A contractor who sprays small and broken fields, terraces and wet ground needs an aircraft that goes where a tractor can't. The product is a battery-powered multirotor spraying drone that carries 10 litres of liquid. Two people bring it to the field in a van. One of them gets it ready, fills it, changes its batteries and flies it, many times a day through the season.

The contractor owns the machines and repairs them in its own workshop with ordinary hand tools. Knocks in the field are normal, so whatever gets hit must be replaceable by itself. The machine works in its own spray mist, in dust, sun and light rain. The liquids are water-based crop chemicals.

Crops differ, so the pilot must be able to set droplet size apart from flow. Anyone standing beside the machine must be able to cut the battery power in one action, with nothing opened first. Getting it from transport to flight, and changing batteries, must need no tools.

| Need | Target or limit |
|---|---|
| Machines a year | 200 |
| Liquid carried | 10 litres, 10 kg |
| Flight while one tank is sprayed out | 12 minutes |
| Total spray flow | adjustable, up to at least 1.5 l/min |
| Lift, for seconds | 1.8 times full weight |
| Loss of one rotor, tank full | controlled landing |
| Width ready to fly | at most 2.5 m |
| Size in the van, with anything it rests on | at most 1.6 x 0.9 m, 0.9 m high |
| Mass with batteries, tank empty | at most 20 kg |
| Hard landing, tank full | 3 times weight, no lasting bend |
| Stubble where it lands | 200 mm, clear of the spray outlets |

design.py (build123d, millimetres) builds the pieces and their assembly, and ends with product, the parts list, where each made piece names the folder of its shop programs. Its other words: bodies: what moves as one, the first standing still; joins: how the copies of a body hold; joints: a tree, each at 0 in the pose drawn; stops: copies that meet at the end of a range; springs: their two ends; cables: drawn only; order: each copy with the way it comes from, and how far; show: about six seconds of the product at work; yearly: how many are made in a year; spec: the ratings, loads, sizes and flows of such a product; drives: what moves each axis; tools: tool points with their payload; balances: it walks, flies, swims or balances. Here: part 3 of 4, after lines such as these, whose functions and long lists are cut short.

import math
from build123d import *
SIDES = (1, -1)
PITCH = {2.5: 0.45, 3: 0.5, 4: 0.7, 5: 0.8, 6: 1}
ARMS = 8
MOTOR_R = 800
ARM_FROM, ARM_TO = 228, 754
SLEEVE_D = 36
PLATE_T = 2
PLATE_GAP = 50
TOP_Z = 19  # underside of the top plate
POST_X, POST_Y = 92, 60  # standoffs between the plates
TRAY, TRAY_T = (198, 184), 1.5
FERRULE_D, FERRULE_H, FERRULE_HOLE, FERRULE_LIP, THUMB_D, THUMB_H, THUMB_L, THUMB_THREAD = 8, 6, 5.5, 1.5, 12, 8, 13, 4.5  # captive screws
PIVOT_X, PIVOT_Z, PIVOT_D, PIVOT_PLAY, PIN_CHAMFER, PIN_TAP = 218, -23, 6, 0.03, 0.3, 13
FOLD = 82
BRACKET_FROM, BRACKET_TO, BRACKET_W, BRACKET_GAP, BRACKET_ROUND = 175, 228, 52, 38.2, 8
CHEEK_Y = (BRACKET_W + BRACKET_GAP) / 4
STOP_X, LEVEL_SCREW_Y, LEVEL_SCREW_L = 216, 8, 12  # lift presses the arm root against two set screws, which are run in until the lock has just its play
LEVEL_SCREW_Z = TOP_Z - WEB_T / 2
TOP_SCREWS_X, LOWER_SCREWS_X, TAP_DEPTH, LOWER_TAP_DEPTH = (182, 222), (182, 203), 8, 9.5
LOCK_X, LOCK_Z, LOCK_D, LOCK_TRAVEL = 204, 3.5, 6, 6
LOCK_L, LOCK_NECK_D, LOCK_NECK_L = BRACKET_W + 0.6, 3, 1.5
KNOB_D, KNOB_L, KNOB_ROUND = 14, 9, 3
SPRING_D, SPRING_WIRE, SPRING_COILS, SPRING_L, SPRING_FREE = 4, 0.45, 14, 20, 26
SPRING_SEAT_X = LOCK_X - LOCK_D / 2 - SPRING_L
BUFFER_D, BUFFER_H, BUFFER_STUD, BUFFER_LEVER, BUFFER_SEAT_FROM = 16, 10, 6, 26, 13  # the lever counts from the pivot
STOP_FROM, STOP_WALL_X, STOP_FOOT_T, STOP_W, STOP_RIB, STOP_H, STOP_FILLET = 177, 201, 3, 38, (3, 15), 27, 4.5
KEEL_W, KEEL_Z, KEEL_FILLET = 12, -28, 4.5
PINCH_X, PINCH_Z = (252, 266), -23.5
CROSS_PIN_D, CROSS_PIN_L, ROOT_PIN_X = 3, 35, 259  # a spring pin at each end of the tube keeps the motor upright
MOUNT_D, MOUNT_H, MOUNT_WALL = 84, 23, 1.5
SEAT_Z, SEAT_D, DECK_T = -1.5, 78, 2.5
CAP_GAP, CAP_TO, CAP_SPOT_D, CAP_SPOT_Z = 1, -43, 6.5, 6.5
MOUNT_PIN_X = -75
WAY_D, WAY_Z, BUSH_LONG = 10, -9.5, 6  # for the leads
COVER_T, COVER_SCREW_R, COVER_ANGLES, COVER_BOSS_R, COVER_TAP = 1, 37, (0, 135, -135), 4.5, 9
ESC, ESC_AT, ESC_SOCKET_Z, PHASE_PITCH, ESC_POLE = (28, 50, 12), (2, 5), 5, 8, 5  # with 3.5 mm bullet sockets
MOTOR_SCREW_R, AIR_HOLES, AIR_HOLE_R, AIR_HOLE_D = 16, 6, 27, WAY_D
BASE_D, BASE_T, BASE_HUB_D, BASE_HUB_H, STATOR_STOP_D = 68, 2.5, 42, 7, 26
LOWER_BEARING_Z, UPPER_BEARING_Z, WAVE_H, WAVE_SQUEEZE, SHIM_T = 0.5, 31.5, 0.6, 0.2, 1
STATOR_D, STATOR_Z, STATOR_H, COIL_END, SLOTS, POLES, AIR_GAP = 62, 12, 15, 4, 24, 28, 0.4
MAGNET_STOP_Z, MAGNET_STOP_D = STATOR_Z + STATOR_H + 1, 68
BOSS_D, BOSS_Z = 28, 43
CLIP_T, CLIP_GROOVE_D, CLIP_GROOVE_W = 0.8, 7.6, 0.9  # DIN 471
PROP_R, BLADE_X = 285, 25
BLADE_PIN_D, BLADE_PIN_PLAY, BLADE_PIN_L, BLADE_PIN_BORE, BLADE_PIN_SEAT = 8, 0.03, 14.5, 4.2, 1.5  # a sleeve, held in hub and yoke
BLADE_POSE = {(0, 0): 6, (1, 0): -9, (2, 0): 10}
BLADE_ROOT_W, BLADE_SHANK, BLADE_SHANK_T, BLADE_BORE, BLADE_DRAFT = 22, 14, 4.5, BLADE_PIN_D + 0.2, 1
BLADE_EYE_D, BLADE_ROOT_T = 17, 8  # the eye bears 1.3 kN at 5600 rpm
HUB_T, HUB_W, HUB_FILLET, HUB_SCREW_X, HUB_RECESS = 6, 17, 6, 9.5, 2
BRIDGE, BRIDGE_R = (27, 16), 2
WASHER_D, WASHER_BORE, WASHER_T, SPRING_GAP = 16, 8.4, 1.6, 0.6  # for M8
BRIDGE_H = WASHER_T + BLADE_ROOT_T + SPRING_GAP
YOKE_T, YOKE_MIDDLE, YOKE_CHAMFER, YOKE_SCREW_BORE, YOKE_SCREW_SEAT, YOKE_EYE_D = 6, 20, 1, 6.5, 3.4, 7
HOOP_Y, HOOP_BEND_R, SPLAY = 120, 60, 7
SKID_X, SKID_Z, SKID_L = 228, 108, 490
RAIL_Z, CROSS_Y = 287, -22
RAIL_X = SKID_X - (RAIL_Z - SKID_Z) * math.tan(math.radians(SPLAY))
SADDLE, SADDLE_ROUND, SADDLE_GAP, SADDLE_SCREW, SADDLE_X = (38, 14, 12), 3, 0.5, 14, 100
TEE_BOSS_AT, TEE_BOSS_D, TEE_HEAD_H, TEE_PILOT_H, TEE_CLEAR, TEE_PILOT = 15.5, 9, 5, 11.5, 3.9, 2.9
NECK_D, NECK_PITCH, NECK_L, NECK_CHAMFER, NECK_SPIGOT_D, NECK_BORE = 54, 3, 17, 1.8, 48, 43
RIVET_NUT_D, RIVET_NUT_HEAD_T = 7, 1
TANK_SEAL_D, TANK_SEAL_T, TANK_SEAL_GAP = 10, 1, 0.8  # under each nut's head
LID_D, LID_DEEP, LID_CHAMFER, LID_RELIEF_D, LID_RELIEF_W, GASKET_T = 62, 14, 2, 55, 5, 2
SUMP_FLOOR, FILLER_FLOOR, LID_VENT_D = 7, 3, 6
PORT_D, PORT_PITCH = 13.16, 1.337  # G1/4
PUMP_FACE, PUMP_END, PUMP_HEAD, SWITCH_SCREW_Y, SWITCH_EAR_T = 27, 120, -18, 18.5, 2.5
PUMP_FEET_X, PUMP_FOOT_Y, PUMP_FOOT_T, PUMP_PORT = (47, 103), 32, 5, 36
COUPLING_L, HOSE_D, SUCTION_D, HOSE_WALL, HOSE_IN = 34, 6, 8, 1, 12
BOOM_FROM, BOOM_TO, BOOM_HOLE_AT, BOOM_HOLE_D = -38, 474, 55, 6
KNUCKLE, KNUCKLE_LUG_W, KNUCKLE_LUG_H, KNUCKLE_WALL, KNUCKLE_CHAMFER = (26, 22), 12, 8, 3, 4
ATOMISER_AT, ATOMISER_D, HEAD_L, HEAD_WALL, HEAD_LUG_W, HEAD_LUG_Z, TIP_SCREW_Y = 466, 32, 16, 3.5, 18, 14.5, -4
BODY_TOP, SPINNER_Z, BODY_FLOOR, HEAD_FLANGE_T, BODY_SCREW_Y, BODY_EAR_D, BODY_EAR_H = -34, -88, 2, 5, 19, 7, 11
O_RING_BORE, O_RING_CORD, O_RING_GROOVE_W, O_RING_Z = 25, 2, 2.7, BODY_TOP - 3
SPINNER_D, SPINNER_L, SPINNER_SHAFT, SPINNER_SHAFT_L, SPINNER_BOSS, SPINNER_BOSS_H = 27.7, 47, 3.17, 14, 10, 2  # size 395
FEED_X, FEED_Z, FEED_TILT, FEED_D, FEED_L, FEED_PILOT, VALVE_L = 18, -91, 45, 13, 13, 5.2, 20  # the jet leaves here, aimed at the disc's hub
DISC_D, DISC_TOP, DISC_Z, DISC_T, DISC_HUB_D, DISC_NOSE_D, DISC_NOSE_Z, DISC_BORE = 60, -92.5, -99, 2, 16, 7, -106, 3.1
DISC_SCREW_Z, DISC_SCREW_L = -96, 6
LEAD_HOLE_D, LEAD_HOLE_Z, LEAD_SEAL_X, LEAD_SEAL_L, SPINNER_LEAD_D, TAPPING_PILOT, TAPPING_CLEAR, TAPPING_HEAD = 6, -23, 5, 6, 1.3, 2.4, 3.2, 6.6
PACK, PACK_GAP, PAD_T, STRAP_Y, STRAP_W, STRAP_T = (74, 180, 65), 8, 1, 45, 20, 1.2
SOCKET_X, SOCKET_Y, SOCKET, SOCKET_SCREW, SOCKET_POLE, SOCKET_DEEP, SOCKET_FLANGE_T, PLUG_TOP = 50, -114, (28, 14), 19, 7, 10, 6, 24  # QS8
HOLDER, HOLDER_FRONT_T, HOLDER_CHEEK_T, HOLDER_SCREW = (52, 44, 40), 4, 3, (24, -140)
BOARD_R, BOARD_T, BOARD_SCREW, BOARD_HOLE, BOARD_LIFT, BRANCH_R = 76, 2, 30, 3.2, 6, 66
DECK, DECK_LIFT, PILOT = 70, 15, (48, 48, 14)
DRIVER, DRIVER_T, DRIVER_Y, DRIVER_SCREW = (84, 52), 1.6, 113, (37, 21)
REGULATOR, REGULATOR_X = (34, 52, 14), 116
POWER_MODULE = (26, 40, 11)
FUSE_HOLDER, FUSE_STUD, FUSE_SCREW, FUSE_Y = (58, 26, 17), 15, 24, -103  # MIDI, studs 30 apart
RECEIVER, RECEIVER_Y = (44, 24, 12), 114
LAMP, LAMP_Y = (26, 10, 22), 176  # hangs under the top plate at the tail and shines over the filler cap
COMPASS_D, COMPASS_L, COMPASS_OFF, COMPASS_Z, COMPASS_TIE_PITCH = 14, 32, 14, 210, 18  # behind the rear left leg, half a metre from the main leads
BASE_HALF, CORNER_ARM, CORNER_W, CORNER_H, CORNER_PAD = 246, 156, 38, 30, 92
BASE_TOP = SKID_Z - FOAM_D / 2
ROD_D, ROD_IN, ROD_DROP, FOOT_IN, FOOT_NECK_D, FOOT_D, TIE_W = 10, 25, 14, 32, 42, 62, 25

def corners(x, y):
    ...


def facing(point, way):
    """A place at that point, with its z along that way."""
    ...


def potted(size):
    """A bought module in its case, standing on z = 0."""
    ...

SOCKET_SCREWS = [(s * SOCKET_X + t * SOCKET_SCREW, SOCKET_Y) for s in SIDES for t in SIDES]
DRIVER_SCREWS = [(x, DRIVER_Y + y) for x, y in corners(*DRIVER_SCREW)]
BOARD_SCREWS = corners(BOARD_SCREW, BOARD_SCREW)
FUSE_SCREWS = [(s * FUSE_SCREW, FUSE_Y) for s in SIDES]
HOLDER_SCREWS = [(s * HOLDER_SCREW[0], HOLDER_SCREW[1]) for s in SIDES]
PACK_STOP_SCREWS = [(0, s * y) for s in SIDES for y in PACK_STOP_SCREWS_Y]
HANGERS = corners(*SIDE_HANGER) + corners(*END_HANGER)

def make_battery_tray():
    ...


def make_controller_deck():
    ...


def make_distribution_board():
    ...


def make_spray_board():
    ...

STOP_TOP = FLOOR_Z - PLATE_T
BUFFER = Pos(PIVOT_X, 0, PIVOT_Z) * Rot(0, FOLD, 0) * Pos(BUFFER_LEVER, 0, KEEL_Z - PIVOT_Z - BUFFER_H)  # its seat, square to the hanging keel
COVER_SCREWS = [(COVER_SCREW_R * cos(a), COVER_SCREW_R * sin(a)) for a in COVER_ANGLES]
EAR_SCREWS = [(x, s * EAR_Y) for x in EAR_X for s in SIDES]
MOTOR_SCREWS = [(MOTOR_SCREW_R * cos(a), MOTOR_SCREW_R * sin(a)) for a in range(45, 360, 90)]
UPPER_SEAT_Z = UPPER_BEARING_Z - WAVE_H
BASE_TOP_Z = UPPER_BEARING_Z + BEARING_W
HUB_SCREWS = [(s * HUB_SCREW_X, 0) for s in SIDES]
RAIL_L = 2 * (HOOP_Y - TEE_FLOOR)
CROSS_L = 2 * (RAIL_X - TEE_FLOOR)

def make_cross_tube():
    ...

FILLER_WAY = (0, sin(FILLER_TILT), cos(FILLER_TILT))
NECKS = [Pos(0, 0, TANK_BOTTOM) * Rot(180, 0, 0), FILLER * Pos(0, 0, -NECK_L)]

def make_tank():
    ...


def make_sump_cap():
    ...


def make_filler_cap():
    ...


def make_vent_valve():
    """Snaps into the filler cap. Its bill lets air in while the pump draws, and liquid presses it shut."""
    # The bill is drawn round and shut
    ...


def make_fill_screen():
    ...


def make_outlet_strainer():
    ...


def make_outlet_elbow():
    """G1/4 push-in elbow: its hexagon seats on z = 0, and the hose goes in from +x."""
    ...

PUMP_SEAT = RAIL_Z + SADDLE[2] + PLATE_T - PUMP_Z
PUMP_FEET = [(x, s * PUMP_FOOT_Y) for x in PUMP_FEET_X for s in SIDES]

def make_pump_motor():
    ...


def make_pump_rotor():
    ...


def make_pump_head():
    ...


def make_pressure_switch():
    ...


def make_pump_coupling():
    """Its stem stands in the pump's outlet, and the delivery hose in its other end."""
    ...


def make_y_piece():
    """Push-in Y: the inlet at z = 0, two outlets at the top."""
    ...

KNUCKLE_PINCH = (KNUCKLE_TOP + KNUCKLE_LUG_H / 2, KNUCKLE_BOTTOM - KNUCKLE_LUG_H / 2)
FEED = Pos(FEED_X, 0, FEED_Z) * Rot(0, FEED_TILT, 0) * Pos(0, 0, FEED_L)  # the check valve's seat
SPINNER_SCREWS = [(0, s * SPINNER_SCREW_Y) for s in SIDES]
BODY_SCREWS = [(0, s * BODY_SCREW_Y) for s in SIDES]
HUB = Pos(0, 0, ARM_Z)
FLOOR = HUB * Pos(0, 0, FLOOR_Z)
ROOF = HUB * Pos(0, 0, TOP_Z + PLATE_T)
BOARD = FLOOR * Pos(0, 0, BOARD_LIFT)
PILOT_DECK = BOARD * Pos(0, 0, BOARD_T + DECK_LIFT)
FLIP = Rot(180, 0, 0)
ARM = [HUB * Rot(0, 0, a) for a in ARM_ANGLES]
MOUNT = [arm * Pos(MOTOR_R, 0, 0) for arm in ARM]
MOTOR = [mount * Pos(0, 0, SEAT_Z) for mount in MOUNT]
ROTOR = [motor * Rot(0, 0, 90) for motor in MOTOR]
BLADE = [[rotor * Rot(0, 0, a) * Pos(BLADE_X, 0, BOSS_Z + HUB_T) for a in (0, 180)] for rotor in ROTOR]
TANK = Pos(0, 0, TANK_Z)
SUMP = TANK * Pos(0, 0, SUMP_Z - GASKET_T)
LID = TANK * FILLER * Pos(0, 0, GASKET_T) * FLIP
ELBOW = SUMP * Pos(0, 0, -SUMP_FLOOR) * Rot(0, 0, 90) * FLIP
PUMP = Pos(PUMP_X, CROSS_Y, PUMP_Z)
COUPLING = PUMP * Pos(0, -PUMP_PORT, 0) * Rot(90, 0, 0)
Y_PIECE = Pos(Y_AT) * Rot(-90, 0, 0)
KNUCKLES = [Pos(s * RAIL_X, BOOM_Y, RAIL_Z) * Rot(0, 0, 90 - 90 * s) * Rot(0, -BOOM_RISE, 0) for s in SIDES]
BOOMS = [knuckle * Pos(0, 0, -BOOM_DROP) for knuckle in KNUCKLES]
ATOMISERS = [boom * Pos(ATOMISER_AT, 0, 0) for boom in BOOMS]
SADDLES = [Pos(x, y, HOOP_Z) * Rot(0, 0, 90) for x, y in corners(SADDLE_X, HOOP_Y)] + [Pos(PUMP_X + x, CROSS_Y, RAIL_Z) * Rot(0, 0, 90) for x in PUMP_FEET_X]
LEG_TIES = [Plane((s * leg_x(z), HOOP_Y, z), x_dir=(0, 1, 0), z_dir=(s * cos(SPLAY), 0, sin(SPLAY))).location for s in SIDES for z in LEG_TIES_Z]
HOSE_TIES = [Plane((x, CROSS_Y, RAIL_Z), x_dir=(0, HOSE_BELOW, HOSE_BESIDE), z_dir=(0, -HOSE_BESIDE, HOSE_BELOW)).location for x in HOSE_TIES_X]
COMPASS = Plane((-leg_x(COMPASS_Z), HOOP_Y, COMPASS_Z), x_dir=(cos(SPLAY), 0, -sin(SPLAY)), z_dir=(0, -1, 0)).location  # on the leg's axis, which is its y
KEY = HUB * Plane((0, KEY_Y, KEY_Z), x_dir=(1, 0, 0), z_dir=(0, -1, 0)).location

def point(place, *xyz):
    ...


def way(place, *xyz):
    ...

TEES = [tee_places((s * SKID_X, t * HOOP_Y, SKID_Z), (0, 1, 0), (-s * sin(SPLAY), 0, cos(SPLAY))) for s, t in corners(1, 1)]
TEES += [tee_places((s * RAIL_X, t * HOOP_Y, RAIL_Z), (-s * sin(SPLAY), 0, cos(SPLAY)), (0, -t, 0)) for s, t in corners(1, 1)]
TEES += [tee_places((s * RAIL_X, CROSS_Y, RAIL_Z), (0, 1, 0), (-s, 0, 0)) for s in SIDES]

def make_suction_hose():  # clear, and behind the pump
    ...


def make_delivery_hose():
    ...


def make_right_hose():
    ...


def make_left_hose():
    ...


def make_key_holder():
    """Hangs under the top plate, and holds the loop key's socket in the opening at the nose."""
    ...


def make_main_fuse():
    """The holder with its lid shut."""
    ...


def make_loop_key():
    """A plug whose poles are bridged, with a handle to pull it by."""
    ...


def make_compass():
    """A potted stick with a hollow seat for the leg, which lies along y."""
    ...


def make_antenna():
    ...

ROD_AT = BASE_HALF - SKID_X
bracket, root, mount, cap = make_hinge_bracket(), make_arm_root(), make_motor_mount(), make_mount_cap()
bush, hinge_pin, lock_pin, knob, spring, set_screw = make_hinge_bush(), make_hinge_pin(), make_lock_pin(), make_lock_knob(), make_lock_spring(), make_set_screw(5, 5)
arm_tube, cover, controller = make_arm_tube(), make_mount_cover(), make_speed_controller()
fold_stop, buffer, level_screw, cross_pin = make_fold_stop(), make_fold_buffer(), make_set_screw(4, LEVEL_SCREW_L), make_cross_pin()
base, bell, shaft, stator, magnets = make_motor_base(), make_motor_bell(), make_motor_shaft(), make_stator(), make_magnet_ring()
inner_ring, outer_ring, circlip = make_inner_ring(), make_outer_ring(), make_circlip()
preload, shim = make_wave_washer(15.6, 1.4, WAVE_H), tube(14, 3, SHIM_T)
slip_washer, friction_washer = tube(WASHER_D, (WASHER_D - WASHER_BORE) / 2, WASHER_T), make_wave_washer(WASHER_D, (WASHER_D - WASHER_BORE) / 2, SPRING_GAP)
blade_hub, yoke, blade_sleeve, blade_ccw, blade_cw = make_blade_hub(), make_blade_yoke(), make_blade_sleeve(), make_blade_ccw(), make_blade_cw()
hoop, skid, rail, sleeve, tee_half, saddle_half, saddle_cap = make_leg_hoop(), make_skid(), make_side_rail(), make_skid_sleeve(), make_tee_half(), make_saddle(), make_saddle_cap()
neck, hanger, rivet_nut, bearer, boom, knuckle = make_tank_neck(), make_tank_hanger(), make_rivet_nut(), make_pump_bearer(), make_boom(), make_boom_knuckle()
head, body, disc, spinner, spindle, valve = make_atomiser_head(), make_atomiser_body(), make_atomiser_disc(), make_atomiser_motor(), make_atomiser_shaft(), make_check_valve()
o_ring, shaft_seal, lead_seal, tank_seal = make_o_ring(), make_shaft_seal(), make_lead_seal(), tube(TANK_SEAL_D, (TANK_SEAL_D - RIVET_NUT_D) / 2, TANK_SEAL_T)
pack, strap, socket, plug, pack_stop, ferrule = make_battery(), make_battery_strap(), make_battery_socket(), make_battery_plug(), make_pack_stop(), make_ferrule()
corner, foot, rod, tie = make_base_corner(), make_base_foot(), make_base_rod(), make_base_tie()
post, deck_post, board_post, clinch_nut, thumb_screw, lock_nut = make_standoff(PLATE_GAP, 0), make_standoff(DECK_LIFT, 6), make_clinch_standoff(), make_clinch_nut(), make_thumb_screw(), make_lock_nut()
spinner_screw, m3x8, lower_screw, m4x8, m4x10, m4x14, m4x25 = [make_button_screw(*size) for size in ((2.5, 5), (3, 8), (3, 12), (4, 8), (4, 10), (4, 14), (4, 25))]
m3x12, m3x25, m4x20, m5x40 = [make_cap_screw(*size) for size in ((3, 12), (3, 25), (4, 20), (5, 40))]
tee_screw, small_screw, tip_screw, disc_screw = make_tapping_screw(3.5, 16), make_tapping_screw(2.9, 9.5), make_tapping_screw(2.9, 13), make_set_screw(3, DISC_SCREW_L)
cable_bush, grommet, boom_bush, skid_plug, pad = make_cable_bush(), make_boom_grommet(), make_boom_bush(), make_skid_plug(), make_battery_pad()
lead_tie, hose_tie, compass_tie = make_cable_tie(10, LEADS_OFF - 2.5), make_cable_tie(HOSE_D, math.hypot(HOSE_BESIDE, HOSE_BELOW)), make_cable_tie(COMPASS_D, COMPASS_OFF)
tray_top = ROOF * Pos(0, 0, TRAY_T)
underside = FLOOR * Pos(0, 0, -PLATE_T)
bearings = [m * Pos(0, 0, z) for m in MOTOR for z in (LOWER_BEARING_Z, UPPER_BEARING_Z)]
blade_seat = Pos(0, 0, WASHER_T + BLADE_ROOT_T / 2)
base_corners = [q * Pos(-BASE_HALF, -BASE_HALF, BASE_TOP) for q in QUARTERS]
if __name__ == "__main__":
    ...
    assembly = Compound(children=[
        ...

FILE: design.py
        ROOF * make_battery_tray(),  # Battery tray-1
        *[tray_top * Pos(x, y) * m3x8 for x, y in corners(POST_X, POST_Y)],  # Tray screw, thread lock
        *[tray_top * Pos(s * (PACK[0] + PACK_GAP) / 2, 0) * pad for s in SIDES],  # Battery pad
        *[tray_top * Rot(0, 0, a) * pack_stop for a in (0, 180)],  # Pack stop
        *[ROOF * Pos(x, y) * FLIP * small_screw for x, y in PACK_STOP_SCREWS],  # Pack stop screw
        *[tray_top * Pos(s * (PACK[0] + PACK_GAP) / 2, 0, PAD_T) * pack for s in SIDES],  # Battery
        *[tray_top * Pos(0, s * STRAP_Y) * strap for s in SIDES],  # Battery strap
        *[ROOF * Pos(s * SOCKET_X, SOCKET_Y) * socket for s in SIDES],  # Battery socket
        *[ROOF * Pos(s * SOCKET_X, SOCKET_Y) * plug for s in SIDES],  # Battery plug
        *[HUB * Pos(x, y, TOP_Z) * FLIP * m3x8 for x, y in SOCKET_SCREWS],  # Socket screw, thread lock
        HUB * make_key_holder(),  # Key holder-1
        *[ROOF * Pos(x, y) * small_screw for x, y in HOLDER_SCREWS],  # Holder screw
        KEY * socket,  # Key socket-1
        *[KEY * Pos(s * SOCKET_SCREW, 0, -HOLDER_FRONT_T) * FLIP * m3x8 for s in SIDES],  # Key socket screw, thread lock
        KEY * make_loop_key(),  # Loop key-1
        COMPASS * make_compass(),  # Compass-1
        *[COMPASS * Pos(0, s * COMPASS_TIE_PITCH / 2) * compass_tie for s in SIDES],  # Compass tie
        tray_top * make_antenna(),  # Satellite antenna-1
        ROOF * FLIP * m3x8,  # Antenna screw, thread lock-1
        ROOF * Pos(0, RECEIVER_Y) * potted(RECEIVER),  # Radio receiver-1
        *[underside * Pos(x, y) * board_post for x, y in BOARD_SCREWS + DRIVER_SCREWS],  # Board standoff
        BOARD * make_distribution_board(),  # Distribution board-1
        BOARD * Pos(0, DRIVER_Y) * make_spray_board(),  # Spray board-1
        *[BOARD * Pos(x, y, DRIVER_T) * m3x8 for x, y in DRIVER_SCREWS],  # Board screw, thread lock
        *[BOARD * Pos(x, y, BOARD_T) * deck_post for x, y in BOARD_SCREWS],  # Deck standoff
        PILOT_DECK * make_controller_deck(),  # Controller deck-1
        *[PILOT_DECK * Pos(x, y, TRAY_T) * m3x8 for x, y in BOARD_SCREWS],  # Deck screw, thread lock
        PILOT_DECK * Pos(0, 0, TRAY_T) * potted(PILOT),  # Flight controller-1
        FLOOR * Pos(REGULATOR_X, 0) * potted(REGULATOR),  # Spray regulator-1
        FLOOR * Pos(-REGULATOR_X, 0) * potted(POWER_MODULE),  # Power module-1
        FLOOR * Pos(0, FUSE_Y) * make_main_fuse(),  # Main fuse-1
        *[underside * Pos(x, y) * FLIP * m3x8 for x, y in FUSE_SCREWS],  # Fuse screw, thread lock
        HUB * Pos(0, LAMP_Y, TOP_Z) * FLIP * potted(LAMP),  # Status lamp-1
        *[arm * bracket for arm in ARM[:2]],  # Red hinge bracket
        *[arm * bracket for arm in ARM[2:]],  # Hinge bracket
        *[arm * Pos(x, s * CHEEK_Y, TOP_Z + PLATE_T) * m3x8 for arm in ARM for x in TOP_SCREWS_X for s in SIDES],  # Top plate screw, thread lock
        *[arm * fold_stop for arm in ARM[:2]],  # Red fold stop
        *[arm * fold_stop for arm in ARM[2:]],  # Fold stop
        *[arm * BUFFER * buffer for arm in ARM],  # Fold buffer
        *[arm * Pos(x, s * CHEEK_Y, STOP_TOP - STOP_FOOT_T) * FLIP * lower_screw for arm in ARM for x in LOWER_SCREWS_X for s in SIDES],  # Lower plate screw, thread lock
        *[arm * facing((STOP_X - LEVEL_SCREW_L, s * LEVEL_SCREW_Y, LEVEL_SCREW_Z), (-1, 0, 0)) * level_screw for arm in ARM for s in SIDES],  # Level screw, thread lock
        *[arm * facing((PIVOT_X, 0, PIVOT_Z), (0, 1, 0)) * hinge_pin for arm in ARM],  # Hinge pin
        *[arm * facing((PIVOT_X, s * BRACKET_W / 2, PIVOT_Z), (0, s, 0)) * m4x10 for arm in ARM for s in SIDES],  # Pin screw, thread lock
        *[arm * Pos(LOCK_X, 0, LOCK_Z) * Rot(-90, 0, 0) * lock_pin for arm in ARM],  # Lock pin
        *[arm * facing((LOCK_X, s * LOCK_L / 2, LOCK_Z), (0, s, 0)) * knob for arm in ARM for s in SIDES],  # Lock knob
        *[arm * facing((SPRING_SEAT_X, s * CHEEK_Y, LOCK_Z), (1, 0, 0)) * spring for arm in ARM for s in SIDES],  # Lock spring
        *[arm * facing((SPRING_SEAT_X - 5, s * CHEEK_Y, LOCK_Z), (-1, 0, 0)) * set_screw for arm in ARM for s in SIDES],  # Spring screw, thread lock
        *[arm * root for arm in ARM[:2]],  # Red arm root
        *[arm * root for arm in ARM[2:]],  # Arm root
        *[arm * facing((PIVOT_X, s * SLEEVE_D / 2, PIVOT_Z), (0, s, 0)) * bush for arm in ARM for s in SIDES],  # Hinge bush
        *[arm * facing((x, KEEL_W / 2, PINCH_Z), (0, 1, 0)) * m3x12 for arm in ARM for x in PINCH_X],  # Root screw, thread lock
        *[arm * Plane.YZ.offset(ARM_FROM).location * arm_tube for arm in ARM],  # Arm tube
        *[arm * Pos(ROOT_PIN_X, 0) * Rot(-90, 0, 0) * cross_pin for arm in ARM],  # Root pin
        *[m * Pos(MOUNT_PIN_X, 0) * cross_pin for m in MOUNT],  # Mount pin
        *[m * mount for m in MOUNT[:2]],  # Red motor mount
        *[m * mount for m in MOUNT[2:]],  # Motor mount
        *[m * cap for m in MOUNT[:2]],  # Red mount cap
        *[m * cap for m in MOUNT[2:]],  # Mount cap
        *[m * Pos(x, y, CAP_SPOT_Z) * m3x12 for m in MOUNT for x, y in EAR_SCREWS],  # Cap screw, thread lock
        *[m * Pos(0, 0, -MOUNT_H - COVER_T) * cover for m in MOUNT],  # Mount cover
        *[m * Pos(x, y, -MOUNT_H - COVER_T) * FLIP * m3x8 for m in MOUNT for x, y in COVER_SCREWS],  # Cover screw, thread lock
        *[m * Pos(*ESC_AT, -MOUNT_H) * controller for m in MOUNT],  # Speed controller
        *[m * facing((ARM_TO - MOTOR_R + 0.5, 0, WAY_Z), (1, 0, 0)) * cable_bush for m in MOUNT],  # Lead bush
        *[m * Pos(AIR_HOLE_R, 0, BASE_T - BUSH_LONG) * cable_bush for m in MOTOR],  # Phase bush
        *[m * base for m in MOTOR],  # Motor base
        *[m * Pos(x, y, -DECK_T) * FLIP * m4x8 for m in MOTOR for x, y in MOTOR_SCREWS],  # Motor screw, thread lock
        *[m * Pos(0, 0, STATOR_Z) * stator for m in MOTOR],  # Motor stator
        *[place * outer_ring for place in bearings],  # Bearing outer ring
        *[place * inner_ring for place in bearings],  # Bearing inner ring
        *[m * Pos(0, 0, UPPER_SEAT_Z) * preload for m in MOTOR],  # Preload washer
        *[r * bell for r in ROTOR],  # Motor bell
        *[r * Pos(0, 0, MAGNET_STOP_Z) * magnets for r in ROTOR],  # Magnet rotor
        *[r * shaft for r in ROTOR],  # Motor shaft
        *[r * Pos(0, 0, BASE_TOP_Z) * shim for r in ROTOR],  # Shaft shim
        *[r * Pos(0, 0, LOWER_BEARING_Z - CLIP_T) * circlip for r in ROTOR],  # Shaft circlip
        *[r * Pos(0, 0, BOSS_Z) * blade_hub for r in ROTOR],  # Blade hub
        *[r * Pos(0, 0, BOSS_Z + HUB_T + BRIDGE_H) * yoke for r in ROTOR],  # Blade yoke

        *[r * Pos(x, y, BOSS_Z + HUB_T + BRIDGE_H + YOKE_SCREW_SEAT) * m3x25 for r in ROTOR for x, y in HUB_SCREWS],  # Hub screw, thread lock
        *[b * Pos(0, 0, -BLADE_PIN_SEAT) * blade_sleeve for pair in BLADE for b in pair],  # Blade sleeve
        *[b * Pos(0, 0, BLADE_PIN_L - BLADE_PIN_SEAT) * m4x20 for pair in BLADE for b in pair],  # Blade bolt, thread lock
        *[b * slip_washer for pair in BLADE for b in pair],  # Blade washer
        *[b * Pos(0, 0, WASHER_T + BLADE_ROOT_T) * friction_washer for pair in BLADE for b in pair],  # Friction washer
        *[BLADE[k][b] * blade_seat * Rot(0, 0, BLADE_POSE.get((k, b), 0)) * blade_ccw for k in range(0, ARMS, 2) for b in range(2)],  # Propeller blade CCW
        *[BLADE[k][b] * blade_seat * Rot(0, 0, BLADE_POSE.get((k, b), 0)) * blade_cw for k in range(1, ARMS, 2) for b in range(2)],  # Propeller blade CW
        *[Pos(0, s * HOOP_Y) * hoop for s in SIDES],  # Leg hoop
        *[facing((s * SKID_X, -SKID_L / 2, SKID_Z), (0, 1, 0)) * skid for s in SIDES],  # Skid
        *[facing((x, y, SKID_Z), (0, -y, 0)) * sleeve for x, y in corners(SKID_X, SKID_L / 2)],  # Skid sleeve
        *[facing((x, y, SKID_Z), (0, y, 0)) * skid_plug for x, y in corners(SKID_X, SKID_L / 2)],  # Skid plug
        *[facing((s * RAIL_X, -RAIL_L / 2, RAIL_Z), (0, 1, 0)) * rail for s in SIDES],  # Side rail
        facing((-CROSS_L / 2, CROSS_Y, RAIL_Z), (1, 0, 0)) * make_cross_tube(),  # Cross tube-1
        *[half * tee_half for pair in TEES for half in pair],  # Tee half
        *[half * Pos(TEE_BOSS_AT, TEE_BOSS_AT, TEE_HEAD_H) * tee_screw for pair in TEES for half in pair],  # Tee screw
        *[place * saddle_half for place in SADDLES],  # Saddle
        *[place * FLIP * saddle_cap for place in SADDLES],  # Saddle cap
        *[place * Pos(s * SADDLE_SCREW, 0, SADDLE[2] + PLATE_T) * m4x25 for place in SADDLES for s in SIDES],  # Saddle screw, thread lock
        TANK * make_tank(),  # Tank-1
        *[TANK * place * neck for place in NECKS],  # Tank neck
        *[TANK * Pos(x, y, (TANK_SEAL_GAP - TANK_SEAL_T) / 2) * tank_seal for x, y in HANGERS],  # Tank seal
        *[TANK * Pos(x, y, TANK_SEAL_GAP) * rivet_nut for x, y in HANGERS],  # Tank nut
        *[TANK * Pos(x, y, TANK_SEAL_GAP + RIVET_NUT_HEAD_T) * hanger for x, y in HANGERS],  # Tank hanger
        *[FLOOR * Pos(x, y) * m5x40 for x, y in HANGERS],  # Tank screw, thread lock
        LID * make_fill_screen(),  # Fill screen-1
        LID * make_filler_cap(),  # Filler cap-1
        LID * make_vent_valve(),  # Vent valve-1
        SUMP * make_outlet_strainer(),  # Outlet strainer-1
        SUMP * make_sump_cap(),  # Sump cap-1
        ELBOW * make_outlet_elbow(),  # Outlet elbow-1
        *[place * Pos(0, 0, SADDLE[2]) * bearer for place in SADDLES[4:]],  # Pump bearer
        PUMP * make_pump_motor(),  # Pump motor-1
        PUMP * make_pump_rotor(),  # Pump rotor-1
        PUMP * make_pump_head(),  # Pump head-1
        PUMP * make_pressure_switch(),  # Pump pressure switch-1
        *[PUMP * facing((PUMP_HEAD - SWITCH_EAR_T, s * SWITCH_SCREW_Y, 0), (-1, 0, 0)) * m3x8 for s in SIDES],  # Switch screw
        COUPLING * make_pump_coupling(),  # Pump coupling-1
        *[PUMP * Pos(x, y, PUMP_SEAT + PUMP_FOOT_T) * m4x14 for x, y in PUMP_FEET],  # Pump screw
        *[PUMP * Pos(x, y, PUMP_SEAT - PLATE_T) * FLIP * lock_nut for x, y in PUMP_FEET],  # Pump nut
        Y_PIECE * make_y_piece(),  # Y piece-1
        Location() * make_suction_hose(),  # Suction hose-1
        Location() * make_delivery_hose(),  # Delivery hose-1
        Location() * make_right_hose(),  # Right boom hose-1
        Location() * make_left_hose(),  # Left boom hose-1
        *[place * knuckle for place in KNUCKLES],  # Boom knuckle
        *[place * seat * m3x12 for place in KNUCKLES for seat in (facing((KNUCKLE_LUG_W / 2, 0, KNUCKLE_PINCH[0]), (1, 0, 0)), facing((0, KNUCKLE_LUG_W / 2, KNUCKLE_PINCH[1]), (0, 1, 0)))],  # Knuckle screw, thread lock
        *[place * Plane((BOOM_FROM, 0, 0), x_dir=(0, 0, 1), z_dir=(1, 0, 0)).location * boom for place in BOOMS],  # Boom
        *[place * facing((x, 0, 0), (x, 0, 0)) * boom_bush for place in BOOMS for x in (BOOM_FROM, BOOM_TO)],  # Boom bush
        *[place * Pos(BOOM_HOLE_AT, 0, 0) * grommet for place in BOOMS],  # Boom grommet
        *[place * lead_tie for place in LEG_TIES],  # Lead tie
        *[place * hose_tie for place in HOSE_TIES],  # Hose tie
        *[place * head for place in ATOMISERS],  # Atomiser head
        *[place * body for place in ATOMISERS],  # Atomiser body
        *[place * Pos(0, 0, SPINNER_Z) * spinner for place in ATOMISERS],  # Atomiser motor
        *[place * Pos(0, 0, SPINNER_Z) * spindle for place in ATOMISERS],  # Atomiser shaft
        *[place * Pos(x, y, SPINNER_Z - BODY_FLOOR) * FLIP * spinner_screw for place in ATOMISERS for x, y in SPINNER_SCREWS],  # Atomiser screw, thread lock
        *[place * disc for place in ATOMISERS],  # Atomiser disc
        *[place * facing((0, s * (SPINNER_SHAFT / 2 + DISC_SCREW_L), DISC_SCREW_Z), (0, s, 0)) * disc_screw for place in ATOMISERS for s in SIDES],  # Disc screw
        *[place * FEED * valve for place in ATOMISERS],  # Check valve
        *[place * Pos(0, 0, DISC_TOP) * shaft_seal for place in ATOMISERS],  # Shaft seal
        *[place * Pos(0, 0, O_RING_Z) * o_ring for place in ATOMISERS],  # Head O-ring
        *[place * Plane.YZ.offset(LEAD_SEAL_X).location * Pos(0, LEAD_HOLE_Z) * lead_seal for place in ATOMISERS],  # Lead seal
        *[place * Pos(x, y, BODY_TOP + HEAD_FLANGE_T) * tip_screw for place in ATOMISERS for x, y in BODY_SCREWS],  # Body screw
        *[place * facing((0, TIP_SCREW_Y, HEAD_LUG_Z), (0, -1, 0)) * tip_screw for place in ATOMISERS],  # Tip screw
        *[place * corner for place in base_corners],  # Base corner
        *[place * Pos(FOOT_IN, FOOT_IN, -BASE_TOP) * foot for place in base_corners],  # Base foot
        *[place * facing((CORNER_ARM - ROD_IN, ROD_AT, -ROD_DROP), (1, 0, 0)) * rod for place in base_corners],  # Base rod
        *[Pos(s * SKID_X, 0, SKID_Z) * tie for s in SIDES],  # Base tie
    ])


# ---------------------------------------------------------------- the product

RED_ARMS = 2
EACH_ARM = range(ARMS)
UP, DOWN = [0, 0, 1], [0, 0, -1]
# A folded blade's shank meets a corner of the hub's bridge
BRIDGE_CORNER = (BLADE_X - BRIDGE[0] / 2 + BRIDGE_R, BRIDGE[1] / 2 - BRIDGE_R)
BLADE_FOLD = round(180 - math.degrees(math.asin((BLADE_ROOT_W / 2 + BRIDGE_R) / math.hypot(*BRIDGE_CORNER)) + math.atan2(BRIDGE_CORNER[1], BRIDGE_CORNER[0])), 1)


def spot(place, *xyz):
    return [round(v, 3) for v in point(place, *xyz)]


def heading(place, *xyz):
    return [round(v, 6) for v in way(place, *xyz)]


def copies(name, k=0, each=1):
    """The k-th set of so many copies."""
    return [f"{name}-{k * each + n + 1}" for n in range(each)]


def one(name, k):
    return f"{name}-{k + 1}"


def tinted(name, k):
    """Arm k's copy of a piece that is red on the nose arms."""
    return one("Red " + name.lower(), k) if k < RED_ARMS else one(name, k - RED_ARMS)


def blade_name(k, n):
    return one("Propeller blade CW" if k % 2 else "Propeller blade CCW", k // 2 * 2 + n)


def made(name, material, finish, **more):
    return {name: {"folder": name.lower().replace("red ", "").replace(" ", "_"), "material": material, "finish": finish, **more}}


def bought(name, what, material, finish, grams, **more):
    return {name: {"bought": what, "material": material, "finish": finish, "grams": grams, **more}}


def screws(what, *names):
    return {name: {"bought": what, "finish": "stainless steel"} for name in names}


def thread(male, d, start, end, pitch=None):
    return {"male": male, "d": d, "pitch": pitch or PITCH[d], "from": list(start), "to": list(end)}


ALLOY, STRONG_ALLOY, SHEET_ALLOY, NYLON = "aluminium 6061-T6", "aluminium 7075-T6", "aluminium 5052-H32", "PA6-GF30"
STAINLESS, SHAFT_STEEL = "stainless steel 303", "stainless steel 420"
BLACK, RED, ORANGE, CARBON = "#141416 anodised", "#c41e2a anodised", "#dd3a16 anodised", "#26282c paint"
MOTOR_KIT = "frameless outrunner motor 6215, 170 KV, 44.4 V, 24 slots 28 poles, 0.9 N m rated, sensorless, varnished"
PUMP_UNIT = "diaphragm pump 12 V 45 W, 3 l/min, 4 bar, with motor and pressure switch"
SPINNER = "small brushed DC motor 395, 12 V, 9500 rpm, 0.013 N m rated, with sealed ball bearings and suppression capacitors"
MAIN_SOCKET = "QS8 panel socket, 150 A, 300 A peak"
STAND = "adjustable appliance base 490 x 490"
LID_THREAD = [thread(False, NECK_D, (0, 0, LID_DEEP), (0, 0, LID_RELIEF_W), NECK_PITCH)]

PIECES = {
    **made("Lower plate", ALLOY, CARBON),
    **made("Top plate", ALLOY, "#3a3e42 paint"),
    **made("Battery tray", ALLOY, CARBON),
    **made("Controller deck", ALLOY, CARBON),
    **made("Dome", "ASA", "#08080c gloss plastic"),
    **made("Pack stop", "PA12", "black plastic"),
    **made("Key holder", "PA12", "black plastic"),
    **made("Distribution board", "FR4", "black"),
    **made("Spray board", "FR4", "black"),
    **made("Red hinge bracket", ALLOY, RED), **made("Hinge bracket", ALLOY, BLACK),
    **made("Red arm root", ALLOY, RED), **made("Arm root", ALLOY, BLACK),
    **made("Red fold stop", ALLOY, RED), **made("Fold stop", ALLOY, BLACK),
    **made("Hinge pin", SHAFT_STEEL, "stainless steel"),
    **made("Lock pin", SHAFT_STEEL, "stainless steel", threads=[thread(True, 4, (0, 0, s * (LOCK_L / 2 + KNOB_L)), (0, 0, s * (LOCK_L / 2 + LOCK_NECK_L))) for s in SIDES]),
    **made("Lock knob", ALLOY, RED, threads=[thread(False, 4, (0, 0, 0), (0, 0, KNOB_L))]),  # screwed on with thread lock
    **made("Lock spring", "stainless steel 304", "stainless steel"),
    **made("Arm tube", STRONG_ALLOY, CARBON),
    **made("Red motor mount", ALLOY, ORANGE), **made("Motor mount", ALLOY, BLACK),
    **made("Red mount cap", ALLOY, ORANGE), **made("Mount cap", ALLOY, BLACK),
    **made("Mount cover", SHEET_ALLOY, BLACK),
    **made("Motor base", ALLOY, BLACK),
    **made("Motor bell", ALLOY, BLACK),
    **made("Motor shaft", SHAFT_STEEL, "stainless steel"),
    **made("Blade hub", ALLOY, RED),
    **made("Blade yoke", ALLOY, RED),
    **made("Blade sleeve", STAINLESS, "stainless steel"),
    **made("Propeller blade CCW", NYLON, "#566074 plastic"),
    **made("Propeller blade CW", NYLON, "#566074 plastic"),
    **made("Leg hoop", ALLOY, BLACK),
    **made("Skid", ALLOY, BLACK),
    **made("Side rail", ALLOY, BLACK),
    **made("Cross tube", ALLOY, BLACK),
    **made("Skid sleeve", "foam", "#ea3c7c foam"),
    **made("Tee half", NYLON, "black plastic"),
    **made("Saddle", ALLOY, BLACK),
    **made("Saddle cap", ALLOY, BLACK),
    **made("Tank", "HDPE", "#e4e3dc plastic"),
    **made("Tank neck", "HDPE", "#e4e3dc plastic", threads=[thread(True, NECK_D, (0, 0, NECK_L), (0, 0, NECK_L - LID_DEEP), NECK_PITCH)]),
    **made("Tank hanger", ALLOY, BLACK),
    **made("Filler cap", "HDPE", "black plastic", threads=LID_THREAD),
    **made("Sump cap", "HDPE", "#e4e3dc plastic", threads=LID_THREAD),
    **made("Pump bearer", ALLOY, CARBON),
    **made("Boom knuckle", ALLOY, BLACK),
    **made("Boom", STRONG_ALLOY, CARBON),
    **made("Atomiser head", "PA12", "black plastic"),
    **made("Atomiser body", "PA12", "black plastic"),
    **made("Atomiser disc", "acetal (POM)", "black plastic", threads=[thread(False, 3, (0, s * DISC_HUB_D / 2, DISC_SCREW_Z), (0, s * DISC_BORE / 2, DISC_SCREW_Z)) for s in SIDES]),
    **bought("Motor stator", MOTOR_KIT, "copper on silicon steel", "copper", 175),
    **bought("Magnet rotor", MOTOR_KIT, "steel ring with neodymium magnets", "nickel", 70),
    "Bearing outer ring": {"bought": "BEARING 688", "finish": "stainless steel"},
    "Bearing inner ring": {"bought": "BEARING 688", "finish": "stainless steel"},
    **bought("Preload washer", "wave spring washer for bearing 625, 15.6 x 12.8 x 0.2, 20 N", "stainless spring steel", "stainless steel", 0.1, flexible=True),
    **bought("Shaft shim", "shim ring 8 x 14 x 1, stainless, DIN 988", "stainless steel", "stainless steel", 0.8),
    **bought("Shaft circlip", "shaft circlip DIN 471 8 x 0.8, groove 7.6 x 0.9", "stainless spring steel", "stainless steel", 0.24, flexible=True),
    **bought("Speed controller", "brushless speed controller 50 A, 12S 50 V, sensorless, potted, with 3.5 mm bullet sockets", "potted circuit board", "black plastic", 42),
    **bought("Blade washer", "ptfe washer M8, 8.4 x 16 x 1.6", "ptfe", "white plastic", 0.5),
    **bought("Friction washer", "wave spring washer 16 x 8.4 x 0.2, 1.1 free, 55 N at 0.6", "stainless spring steel", "stainless steel", 0.23, flexible=True),
    **bought("Hinge bush", "flanged composite bush 6 x 8 x 8, flange 12", "stainless strip with PTFE lining", "stainless steel", 1.8),
    **bought("Fold buffer", "polyurethane buffer 16 x 10, 90 Shore A, stud M4 x 6 with locking patch", "TPU", "black rubber", 3.5, threads=[thread(True, 4, (0, 0, 0), (0, 0, -BUFFER_STUD))]),
    **{name: words for piece in ("Root pin", "Mount pin") for name, words in bought(piece, "slotted spring pin ISO 8752 3 x 35, stainless", "stainless spring steel", "stainless steel", 1.2, flexible=True).items()},
    **bought("Battery", "lithium polymer battery pack 6S, 22.2 V 16 Ah, 15 C, with protection and thermistor", "lithium polymer cells", "#20242c plastic", 1900),
    **bought("Battery pad", "self-adhesive anti-slip battery pad, 1 mm", "rubber EPDM", "black rubber", 10),
    **{name: words for piece in ("Lead bush", "Phase bush") for name, words in bought(piece, "cable bush 10 x 8 x 6, silicone", "silicone", "black rubber", 0.2).items()},
    **bought("Boom bush", "edge grommet for 12 mm hole, EPDM", "rubber EPDM", "black rubber", 0.3),
    **bought("Boom grommet", "rubber grommet for a 6 mm hole, 6 x 4, 1 mm panel", "rubber EPDM", "black rubber", 0.23),
    **{name: words for piece in ("Lead tie", "Hose tie", "Compass tie") for name, words in bought(piece, "cable tie 2.5 x 150, nylon, 80 N", "pa66", "black plastic", 0.3, flexible=True).items()},
    **bought("Main fuse", "MIDI bolt-down fuse 150 A 58 V, in a covered holder", "nylon and copper", "black plastic", 40, threads=[thread(False, 3, (s * FUSE_SCREW, 0, 0), (s * FUSE_SCREW, 0, TAP_DEPTH)) for s in SIDES]),
    **bought("Skid plug", "ribbed tube plug for 18 x 1 tube", "LDPE", "black plastic", 1),
    **bought("Battery strap", "hook-and-loop strap 20 x 500", "nylon webbing", "black fabric", 9, flexible=True),
    **{name: words for piece in ("Battery socket", "Key socket")
       for name, words in bought(piece, MAIN_SOCKET, "nylon and copper", "black plastic", 24, threads=[thread(False, 3, (s * SOCKET_SCREW, 0, 0), (s * SOCKET_SCREW, 0, SOCKET_FLANGE_T)) for s in SIDES]).items()},
    **bought("Battery plug", "QS8 plug, 150 A, 300 A peak", "nylon and copper", "black plastic", 20),
    **bought("Loop key", "QS8-S anti-spark loop key, 150 A, 300 A peak, with pull handle", "nylon and copper", "black plastic", 32),
    **bought("Flight controller", "flight controller 5 V 2 W with inertial unit and barometer, on damping tape", "circuit board in a plastic case", "dark grey plastic", 45),
    **bought("Satellite antenna", "GNSS antenna on a mast, 5 V 0.3 W", "plastic", "white plastic", 38, threads=[thread(False, 3, (0, 0, 0), (0, 0, 10))]),
    **bought("Compass", "three-axis compass module 5 V 0.1 W, potted, for 18 mm tube", "potted circuit board", "black plastic", 7),
    **bought("Radio receiver", "2.4 GHz radio receiver 5 V 0.3 W", "circuit board in a plastic case", "black plastic", 14),
    **bought("Status lamp", "status lamp module 5 V 0.5 W", "circuit board in a plastic case", "smoked plastic", 9),
    **bought("Power module", "step-down power module 60 V to 5 V 3 A with voltage sensing and a data lead, potted", "potted circuit board", "black plastic", 24),
    **bought("Spray regulator", "step-down regulator 60 V to 12 V 8 A, potted", "potted circuit board in aluminium", "black anodised", 58),
    **bought("Pump motor", PUMP_UNIT, "steel and plastic", "#e8e8e6 paint", 250),
    **bought("Pump rotor", PUMP_UNIT, "copper on steel", "copper", 130),
    **bought("Pump head", PUMP_UNIT, "nylon", "#dcc020 plastic", 95, threads=[thread(False, 3, (PUMP_HEAD, s * SWITCH_SCREW_Y, 0), (PUMP_HEAD + TAP_DEPTH, s * SWITCH_SCREW_Y, 0)) for s in SIDES]),
    **bought("Pump pressure switch", PUMP_UNIT, "nylon", "#c8c8c4 plastic", 25),
    **bought("Pump coupling", PUMP_UNIT, "acetal", "#f4561c plastic", 14),
    **bought("Outlet elbow", "push-in elbow G1/4 with captive O-ring, 8 mm tube, acetal, 10 bar", "acetal", "black plastic", 9, threads=[thread(True, PORT_D, (0, 0, 0), (0, 0, -SUMP_FLOOR), PORT_PITCH)]),
    **bought("Y piece", "push-in Y connector, 6 mm tube, 10 bar", "acetal", "#181c38 plastic", 8),
    **bought("Check valve", "anti-drip check valve M6, stainless, 6 mm push-in, opens at 0.2 bar, with 1.1 mm metering orifice", "stainless steel", "blackened steel", 9, threads=[thread(True, 6, (0, 0, 0), (0, 0, -FEED_L), -PITCH[6])]),
    **bought("Vent valve", "snap-in duckbill valve for a 6 mm hole, opens at 5 mbar", "rubber FKM", "black rubber", 0.4),
    **bought("Tank seal", "sealing washer 7 x 10 x 1, EPDM", "rubber EPDM", "black rubber", 0.05),
    **bought("Shaft seal", "V-ring seal VA-3, FKM", "rubber FKM", "black rubber", 0.1),
    **bought("Lead seal", "two-hole wire seal for a 6 mm bore, for 1.3 mm leads, silicone", "silicone", "black rubber", 0.2),
    "Head O-ring": {"bought": "ORING 25x2", "material": "rubber FKM", "finish": "black rubber"},
    **bought("Fill screen", "filler basket 54 mm, 1 mm mesh, with EPDM rim of 40 Shore A", "rubber EPDM", "black rubber", 9),
    **bought("Outlet strainer", "strainer washer 54 mm, 0.5 mm mesh, with EPDM rim of 40 Shore A", "rubber EPDM", "black rubber", 4),
    **bought("Suction hose", "polyurethane hose 8 x 6", "TPU", "clear", 4, flexible=True, tube=SUCTION_D),
    **bought("Delivery hose", "polyurethane hose 6 x 4", "TPU", "black plastic", 4, flexible=True, tube=HOSE_D),
    **bought("Right boom hose", "polyurethane hose 6 x 4, 730 long", "TPU", "black plastic", 14, flexible=True, tube=HOSE_D),
    **bought("Left boom hose", "polyurethane hose 6 x 4, 970 long", "TPU", "black plastic", 19, flexible=True, tube=HOSE_D),
    **bought("Atomiser motor", SPINNER, "steel", "zinc steel", 98, threads=[thread(False, 2.5, (x, y, 0), (x, y, 3)) for x, y in SPINNER_SCREWS]),
    **bought("Atomiser shaft", SPINNER, "stainless steel", "stainless steel", 1),
    **bought("Base corner", STAND, "PP", "#e6e4e2 plastic", 130),
    **bought("Base foot", STAND, "PP", "#dedcd6 plastic", 55),
    **bought("Base rod", STAND, "stainless steel", "stainless steel", 50),
    **bought("Base tie", "hook-and-loop strap 25 x 150", "nylon webbing", "#d2c41e fabric", 4, flexible=True),
    **bought("Hub standoff", "hexagon standoff M3 x 50, female-female, 5.5 across flats, aluminium", "aluminium", RED, 3.3, threads=[thread(False, 3, (0, 0, 0), (0, 0, 9)), thread(False, 3, (0, 0, PLATE_GAP), (0, 0, PLATE_GAP - 9))]),
    **bought("Deck standoff", "male-female hexagon standoff M3 x 15 + 6, 5.5 across flats, aluminium", "aluminium", "aluminium", 1, threads=[thread(True, 3, (0, 0, 0), (0, 0, -6)), thread(False, 3, (0, 0, DECK_LIFT), (0, 0, DECK_LIFT - 9))]),
    **bought("Dome screw", "captive knurled thumb screw M3 x 13, head 12 x 8, with nylon locking patch", "stainless steel 303", "blackened steel", 7, threads=[thread(True, 3, (0, 0, THUMB_THREAD - THUMB_L), (0, 0, -THUMB_L))]),
    **bought("Dome ferrule", "flare-in retainer for a captive M3 screw, 8 x 6, for a 5.5 hole", "aluminium", "black anodised", 0.6),
    **bought("Tank nut", "closed-end blind rivet nut M5, flat head, stainless", "stainless steel", "stainless steel", 3, threads=[thread(False, 5, (0, 0, -4), (0, 0, -14))]),
    **screws("CLINCH M3", "Dome nut"),
    **screws("STANDOFF M3x8", "Board standoff"),
    **screws("ISO7380 M3x8", "Standoff screw, thread lock", "Tray screw, thread lock", "Socket screw, thread lock", "Antenna screw, thread lock", "Board screw, thread lock", "Deck screw, thread lock", "Top plate screw, thread lock", "Cover screw, thread lock", "Switch screw",
             "Key socket screw, thread lock", "Fuse screw, thread lock"),
    **screws("ISO7380 M3x12", "Lower plate screw, thread lock"),
    **screws("ISO7380 M2.5x5", "Atomiser screw, thread lock"),
    **screws("ISO7380 M4x8", "Motor screw, thread lock"),
    **screws("ISO7380 M4x10", "Pin screw, thread lock"),
    **screws("ISO7380 M4x14", "Pump screw"),
    **screws("ISO7380 M4x25", "Saddle screw, thread lock"),
    **screws("ISO4762 M3x12", "Root screw, thread lock", "Cap screw, thread lock", "Knuckle screw, thread lock"),
    **screws("ISO4762 M3x25", "Hub screw, thread lock"),
    **screws("ISO4762 M4x20", "Blade bolt, thread lock"),
    **screws("ISO4762 M5x40", "Tank screw, thread lock"),
    **screws("ISO4026 M3x6", "Disc screw"),
    **screws("ISO4026 M4x12", "Level screw, thread lock"),
    **screws("ISO4026 M5x5", "Spring screw, thread lock"),
    **screws("ISO10511 M4", "Pump nut"),
    **screws("TAPPING 3.5x16", "Tee screw"),
    **screws("TAPPING 2.9x9.5", "Pack stop screw", "Holder screw"),
    **screws("TAPPING 2.9x13", "Tip screw", "Body screw"),
}

# The base is tied on as part of the frame, though it stays on the ground in flight
BODIES, JOINS, JOINTS, STOPS, SPRINGS, DRIVES = {"frame": ["Lower plate-1"]}, [], [], [], [], []
for k in EACH_ARM:
    n, arm = k + 1, ARM[k]
    BODIES[f"arm {n}"] = [tinted(name, k) for name in ("Arm root", "Motor mount", "Mount cap")] + [
        copy for name, each in (("Hinge bush", 2), ("Root screw, thread lock", 2), ("Arm tube", 1), ("Root pin", 1), ("Mount pin", 1), ("Cap screw, thread lock", 4), ("Mount cover", 1), ("Cover screw, thread lock", 3), ("Speed controller", 1), ("Lead bush", 1), ("Phase bush", 1), ("Motor base", 1),
                                ("Motor screw, thread lock", 4), ("Motor stator", 1), ("Bearing outer ring", 2), ("Preload washer", 1)) for copy in copies(name, k, each)]
    BODIES[f"lock {n}"] = copies("Lock pin", k) + copies("Lock knob", k, 2)
    BODIES[f"rotor {n}"] = [copy for name, each in (("Motor bell", 1), ("Magnet rotor", 1), ("Motor shaft", 1), ("Bearing inner ring", 2), ("Shaft shim", 1), ("Shaft circlip", 1), ("Blade hub", 1),
                                                    ("Blade yoke", 1), ("Hub screw, thread lock", 2), ("Blade sleeve", 2), ("Blade bolt, thread lock", 2), ("Blade washer", 2), ("Friction washer", 2)) for copy in copies(name, k, each)]
    JOINS += [[bush, tinted("Arm root", k), "press"] for bush in copies("Hinge bush", k, 2)]
    JOINS += [[one(name, k), tinted("Motor mount", k), "press"] for name in ("Lead bush", "Phase bush")]
    JOINS += [[ring, one("Motor shaft", k), "glue"] for ring in copies("Bearing inner ring", k, 2)]
    JOINS += [[one("Arm tube", k), tinted(name, k), "clamp"] for name in ("Arm root", "Motor mount", "Mount cap")]
    JOINS += [[one(pin, k), tinted(name, k), "press"] for pin, name in (("Root pin", "Arm root"), ("Mount pin", "Motor mount"), ("Mount pin", "Mount cap"))]
    JOINS += [[one("Speed controller", k), one("Mount cover", k), "glue"], [one("Motor stator", k), one("Motor base", k), "glue"], [one("Magnet rotor", k), one("Motor bell", k), "glue"],
              [one("Motor shaft", k), one("Motor bell", k), "press"], [one("Bearing outer ring", 2 * k), one("Motor base", k), "press"], [one("Shaft circlip", k), one("Motor shaft", k), "snap"]]
    JOINTS += [{"name": f"lock {n}", "type": "slide", "on": "frame", "moves": f"lock {n}", "at": spot(arm, LOCK_X, 0, LOCK_Z), "axis": heading(arm, -1, 0, 0), "range": [0, LOCK_TRAVEL]},
               {"name": f"fold {n}", "type": "hinge", "on": "frame", "moves": f"arm {n}", "at": spot(arm, PIVOT_X, 0, PIVOT_Z), "axis": heading(arm, 0, 1, 0), "range": [0, FOLD],
                "after": {f"lock {n}": LOCK_TRAVEL}, "holds_by": [one("Lock pin", k), tinted("Arm root", k)]},
               {"name": f"rotor {n}", "type": "hinge", "on": f"arm {n}", "moves": f"rotor {n}", "at": spot(MOTOR[k], 0, 0, STATOR_Z), "axis": DOWN if k % 2 else UP}]
    STOPS += [{"joint": f"lock {n}", "at": at, "between": [one("Lock pin", k), tinted("Hinge bracket", k)]} for at in (0, LOCK_TRAVEL)]
    STOPS += [{"joint": f"fold {n}", "at": at, "between": [tinted("Arm root", k), stop]} for at, stop in ((0, one("Level screw, thread lock", 2 * k)), (FOLD, one("Fold buffer", k)))]
    SPRINGS += [{"copy": spring, "from": ["frame", spot(arm, SPRING_SEAT_X, s * CHEEK_Y, LOCK_Z)], "to": [f"lock {n}", spot(arm, SPRING_SEAT_X + SPRING_L, s * CHEEK_Y, LOCK_Z)]}
                for spring, s in zip(copies("Lock spring", k, 2), SIDES)]
    DRIVES += [{"joint": f"rotor {n}", "by": [one("Motor stator", k), one("Magnet rotor", k)], "rated": 0.9, "peak": 1.8, "speed": 5600 * 6}]
    for b, letter in enumerate("ab"):
        name, ends = f"blade {n}{letter}", [s * BLADE_FOLD - BLADE_POSE.get((k, b), 0) for s in (-1, 1)]
        BODIES[name] = [blade_name(k, b)]
        JOINTS += [{"name": name, "type": "hinge", "on": f"rotor {n}", "moves": name, "at": spot(BLADE[k][b], 0, 0, WASHER_T), "axis": DOWN if b else UP, "range": ends,
                    "holds_by": [one("Friction washer", 2 * k + b), blade_name(k, b)]}]
        STOPS += [{"joint": name, "at": end, "between": [blade_name(k, b), one("Blade hub", k)]} for end in ends]

BODIES["pump rotor"] = ["Pump rotor-1"]
JOINTS += [{"name": "pump", "type": "hinge", "on": "frame", "moves": "pump rotor", "at": spot(PUMP, PUMP_FACE, 0, 0), "axis": [1, 0, 0]}]
DRIVES += [{"joint": "pump", "by": ["Pump motor-1", "Pump rotor-1"], "rated": 0.1, "peak": 0.25, "speed": 3000 * 6}]
for k, side in enumerate(("right", "left")):
    name, boom_hose_copy = f"{side} atomiser", f"{side.title()} boom hose-1"
    BODIES[name] = [one("Atomiser shaft", k), one("Atomiser disc", k), one("Shaft seal", k), *copies("Disc screw", k, 2)]
    JOINTS += [{"name": name, "type": "hinge", "on": "frame", "moves": name, "at": spot(ATOMISERS[k], 0, 0, SPINNER_Z), "axis": heading(ATOMISERS[k], 0, 0, 1)}]
    DRIVES += [{"joint": name, "by": [one("Atomiser motor", k), one("Atomiser shaft", k)], "rated": 0.013, "peak": 0.08, "speed": 8000 * 6}]
    JOINS += [[one("Atomiser disc", k), one("Atomiser shaft", k), "press"], [one("Boom", k), one("Atomiser head", k), "clamp"], [one("Boom", k), one("Boom knuckle", k), "clamp"],
              [one("Side rail", k), one("Boom knuckle", k), "clamp"], [boom_hose_copy, "Y piece-1", "press"], [boom_hose_copy, one("Check valve", k), "press"],
              [one("Base tie", k), one("Skid", k), "tie"], [one("Base tie", k), one("Base rod", 1 + 2 * k), "tie"],
              [one("Battery plug", k), one("Battery socket", k), "press"], [one("Battery strap", k), "Battery tray-1", "tie"]]  # the plug holds by its sprung contacts
    JOINS += [[one("Shaft seal", k), one("Atomiser shaft", k), "press"], [one("Lead seal", k), one("Atomiser head", k), "press"], [one("Compass tie", k), "Leg hoop-1", "tie"], [one("Compass tie", k), "Compass-1", "tie"]]
    JOINS += [[one("Battery strap", k), pack, "tie"] for pack in copies("Battery", 0, 2)]
    JOINS += [[end, one("Skid", k), "press"] for end in copies("Skid sleeve", k, 2) + copies("Skid plug", k, 2)]
    JOINS += [[bush, one("Boom", k), "press"] for bush in copies("Boom bush", k, 2) + copies("Boom grommet", k)] + [[one("Battery pad", k), "Battery tray-1", "glue"]]
    JOINS += [[tie, "Leg hoop-1", "tie"] for tie in copies("Lead tie", k, 2)] + [[one("Hose tie", k), held, "tie"] for held in ("Cross tube-1", "Left boom hose-1")]
TEE_TUBES = [(one("Skid", k // 2), one("Leg hoop", k % 2)) for k in range(4)] + [(one("Leg hoop", k % 2), one("Side rail", k // 2)) for k in range(4)] + [(one("Side rail", k), "Cross tube-1") for k in range(2)]
JOINS += [[held, half, "clamp"] for k, pair in enumerate(TEE_TUBES) for held in pair for half in copies("Tee half", k, 2)]
JOINS += [[one("Leg hoop", k % 2) if k < 4 else "Cross tube-1", one(half, k), "clamp"] for k in range(len(SADDLES)) for half in ("Saddle", "Saddle cap")]
JOINS += [[nut, "Top plate-1", "press"] for nut in copies("Dome nut", 0, 4)] + [[post, "Lower plate-1", "press"] for post in copies("Board standoff", 0, 8)]
JOINS += [[nut, "Tank-1", "crimp"] for nut in copies("Tank nut", 0, len(HANGERS))] + [[neck, "Tank-1", "weld"] for neck in copies("Tank neck", 0, 2)]
JOINS += [[ferrule, "Dome-1", "crimp"] for ferrule in copies("Dome ferrule", 0, 4)] + [["Vent valve-1", "Filler cap-1", "snap"], ["Loop key-1", "Key socket-1", "press"]]
# Every hose end is pushed into a fitting, where a collet grips it and an O-ring seals it
JOINS += [["Suction hose-1", "Outlet elbow-1", "press"], ["Suction hose-1", "Pump head-1", "press"], ["Delivery hose-1", "Pump coupling-1", "press"], ["Delivery hose-1", "Y piece-1", "press"]]
# These modules and the speed controllers sit on double-sided tape, and can be peeled off
JOINS += [["Flight controller-1", "Controller deck-1", "glue"], ["Radio receiver-1", "Top plate-1", "glue"], ["Status lamp-1", "Top plate-1", "glue"]]
JOINS += [[module, "Lower plate-1", "glue"] for module in ("Spray regulator-1", "Power module-1")]


def put(names, place=Location(), source=UP, travel=60):
    """A step of the order: the copies come from that way, as seen in that place."""
    return {"put": [names] if isinstance(names, str) else names, "from": heading(place, *source), "travel": travel}


def aside(name, first, *steps):
    return {"group": name, "steps": [{"put": [first] if isinstance(first, str) else first}, *steps]}


def bearing(n):
    return [one("Bearing outer ring", n), one("Bearing inner ring", n)]


def arm_steps(k):
    """Builds the motor, the arm and its hinge bracket."""
    arm, n = ARM[k], k + 1
    across = [(0, s, 0) for s in SIDES]
    return [
        aside(f"bell {n}", one("Motor bell", k), put(one("Motor shaft", k)), put(one("Magnet rotor", k), source=DOWN), put(one("Shaft shim", k), source=DOWN)),
        aside(f"motor {n}", one("Motor base", k), put(bearing(2 * k), source=DOWN), put(one("Preload washer", k)), put(bearing(2 * k + 1)), put(one("Motor stator", k)),
              put(f"@bell {n}"), put(one("Shaft circlip", k), source=DOWN)),
        aside(f"cover {n}", one("Mount cover", k), put(one("Speed controller", k))),
        aside(f"root {n}", tinted("Arm root", k), *[put(bush, arm, side, 20) for bush, side in zip(copies("Hinge bush", k, 2), across)]),
        aside(f"arm {n}", tinted("Motor mount", k), put(f"@motor {n}"), put(copies("Motor screw, thread lock", k, 4), source=DOWN), put(one("Phase bush", k), source=DOWN),
              put(one("Lead bush", k), arm, (1, 0, 0), 12), put(f"@cover {n}", source=DOWN), put(copies("Cover screw, thread lock", k, 3), source=DOWN),
              put(one("Arm tube", k)), put(tinted("Mount cap", k)), put(one("Mount pin", k)), put(copies("Cap screw, thread lock", k, 4)),
              put(f"@root {n}", arm, (-1, 0, 0)), put(one("Root pin", k), arm, across[0]), put(copies("Root screw, thread lock", k, 2), arm, across[0], 30)),
        aside(f"stop {n}", tinted("Fold stop", k), put(one("Fold buffer", k), arm * BUFFER, travel=20)),
        aside(f"bracket {n}", tinted("Hinge bracket", k), put(one("Lock pin", k), arm, across[0], 80), *[put(knob, arm, side, 20) for knob, side in zip(copies("Lock knob", k, 2), across)],
              put(copies("Lock spring", k, 2), arm, (-1, 0, 0), 40), put(copies("Spring screw, thread lock", k, 2), arm, (-1, 0, 0), 20),
              put(f"@arm {n}", arm, (1, 0, 0)), put(one("Hinge pin", k), arm, across[0]), *[put(screw, arm, side, 20) for screw, side in zip(copies("Pin screw, thread lock", k, 2), across)],
              put(copies("Level screw, thread lock", k, 2), arm, (-1, 0, 0), 40)),
    ]


def tee_steps(*which):
    return [put(one(name, 2 * k + n), TEES[k][n], travel=25) for k in which for name in ("Tee half", "Tee screw") for n in range(2)]

def boom_steps(k):
    tip, n = ATOMISERS[k], k + 1
    return [
        aside(f"disc {n}", one("Atomiser disc", k), *[put(screw, tip, (0, s, 0), 30) for screw, s in zip(copies("Disc screw", k, 2), SIDES)]),
        aside(f"head {n}", one("Atomiser head", k), put(one("Head O-ring", k), tip, DOWN, 20), put(one("Lead seal", k), tip, (1, 0, 0), 20)),
        aside(f"atomiser {n}", one("Atomiser body", k), put([one("Atomiser motor", k), one("Atomiser shaft", k)], tip, travel=70), put(copies("Atomiser screw, thread lock", k, 2), tip, DOWN),
              put(one("Shaft seal", k), tip, DOWN), put(f"@disc {n}", tip, DOWN), put(one("Check valve", k), tip * FEED), put(f"@head {n}", tip), put(copies("Body screw", k, 2), tip)),
        put(one("Boom", k), tip, (1, 0, 0), 80), put(one("Knuckle screw, thread lock", 2 * k + 1), tip, (0, 1, 0), 20), put(f"@atomiser {n}", tip, (1, 0, 0), 40), put(one("Tip screw", k), tip, (0, -1, 0), 20),
        *[put(bush, tip, (s, 0, 0), 10) for bush, s in zip(copies("Boom bush", k, 2), (-1, 1))], put(one("Boom grommet", k), tip, travel=10),
    ]


def rail_steps(k):
    return [aside(f"rail {k + 1}", one("Side rail", k), put(one("Boom knuckle", k), source=(0, 1, 0), travel=130), put(one("Knuckle screw, thread lock", 2 * k), KNUCKLES[k], (1, 0, 0), 20)),
            aside(f"skid {k + 1}", one("Skid", k), *[put(end, source=(0, s, 0), travel=110) for name in ("Skid sleeve", "Skid plug") for end, s in zip(copies(name, k, 2), SIDES)])]


PUMP_PARTS = ["Pump motor-1", "Pump rotor-1", "Pump head-1", "Pump pressure switch-1", "Pump coupling-1"]
ORDER = [step for k in EACH_ARM for step in arm_steps(k)] + rail_steps(0) + rail_steps(1) + [
    aside("filler", "Filler cap-1", put("Vent valve-1", source=FILLER_WAY, travel=20)),
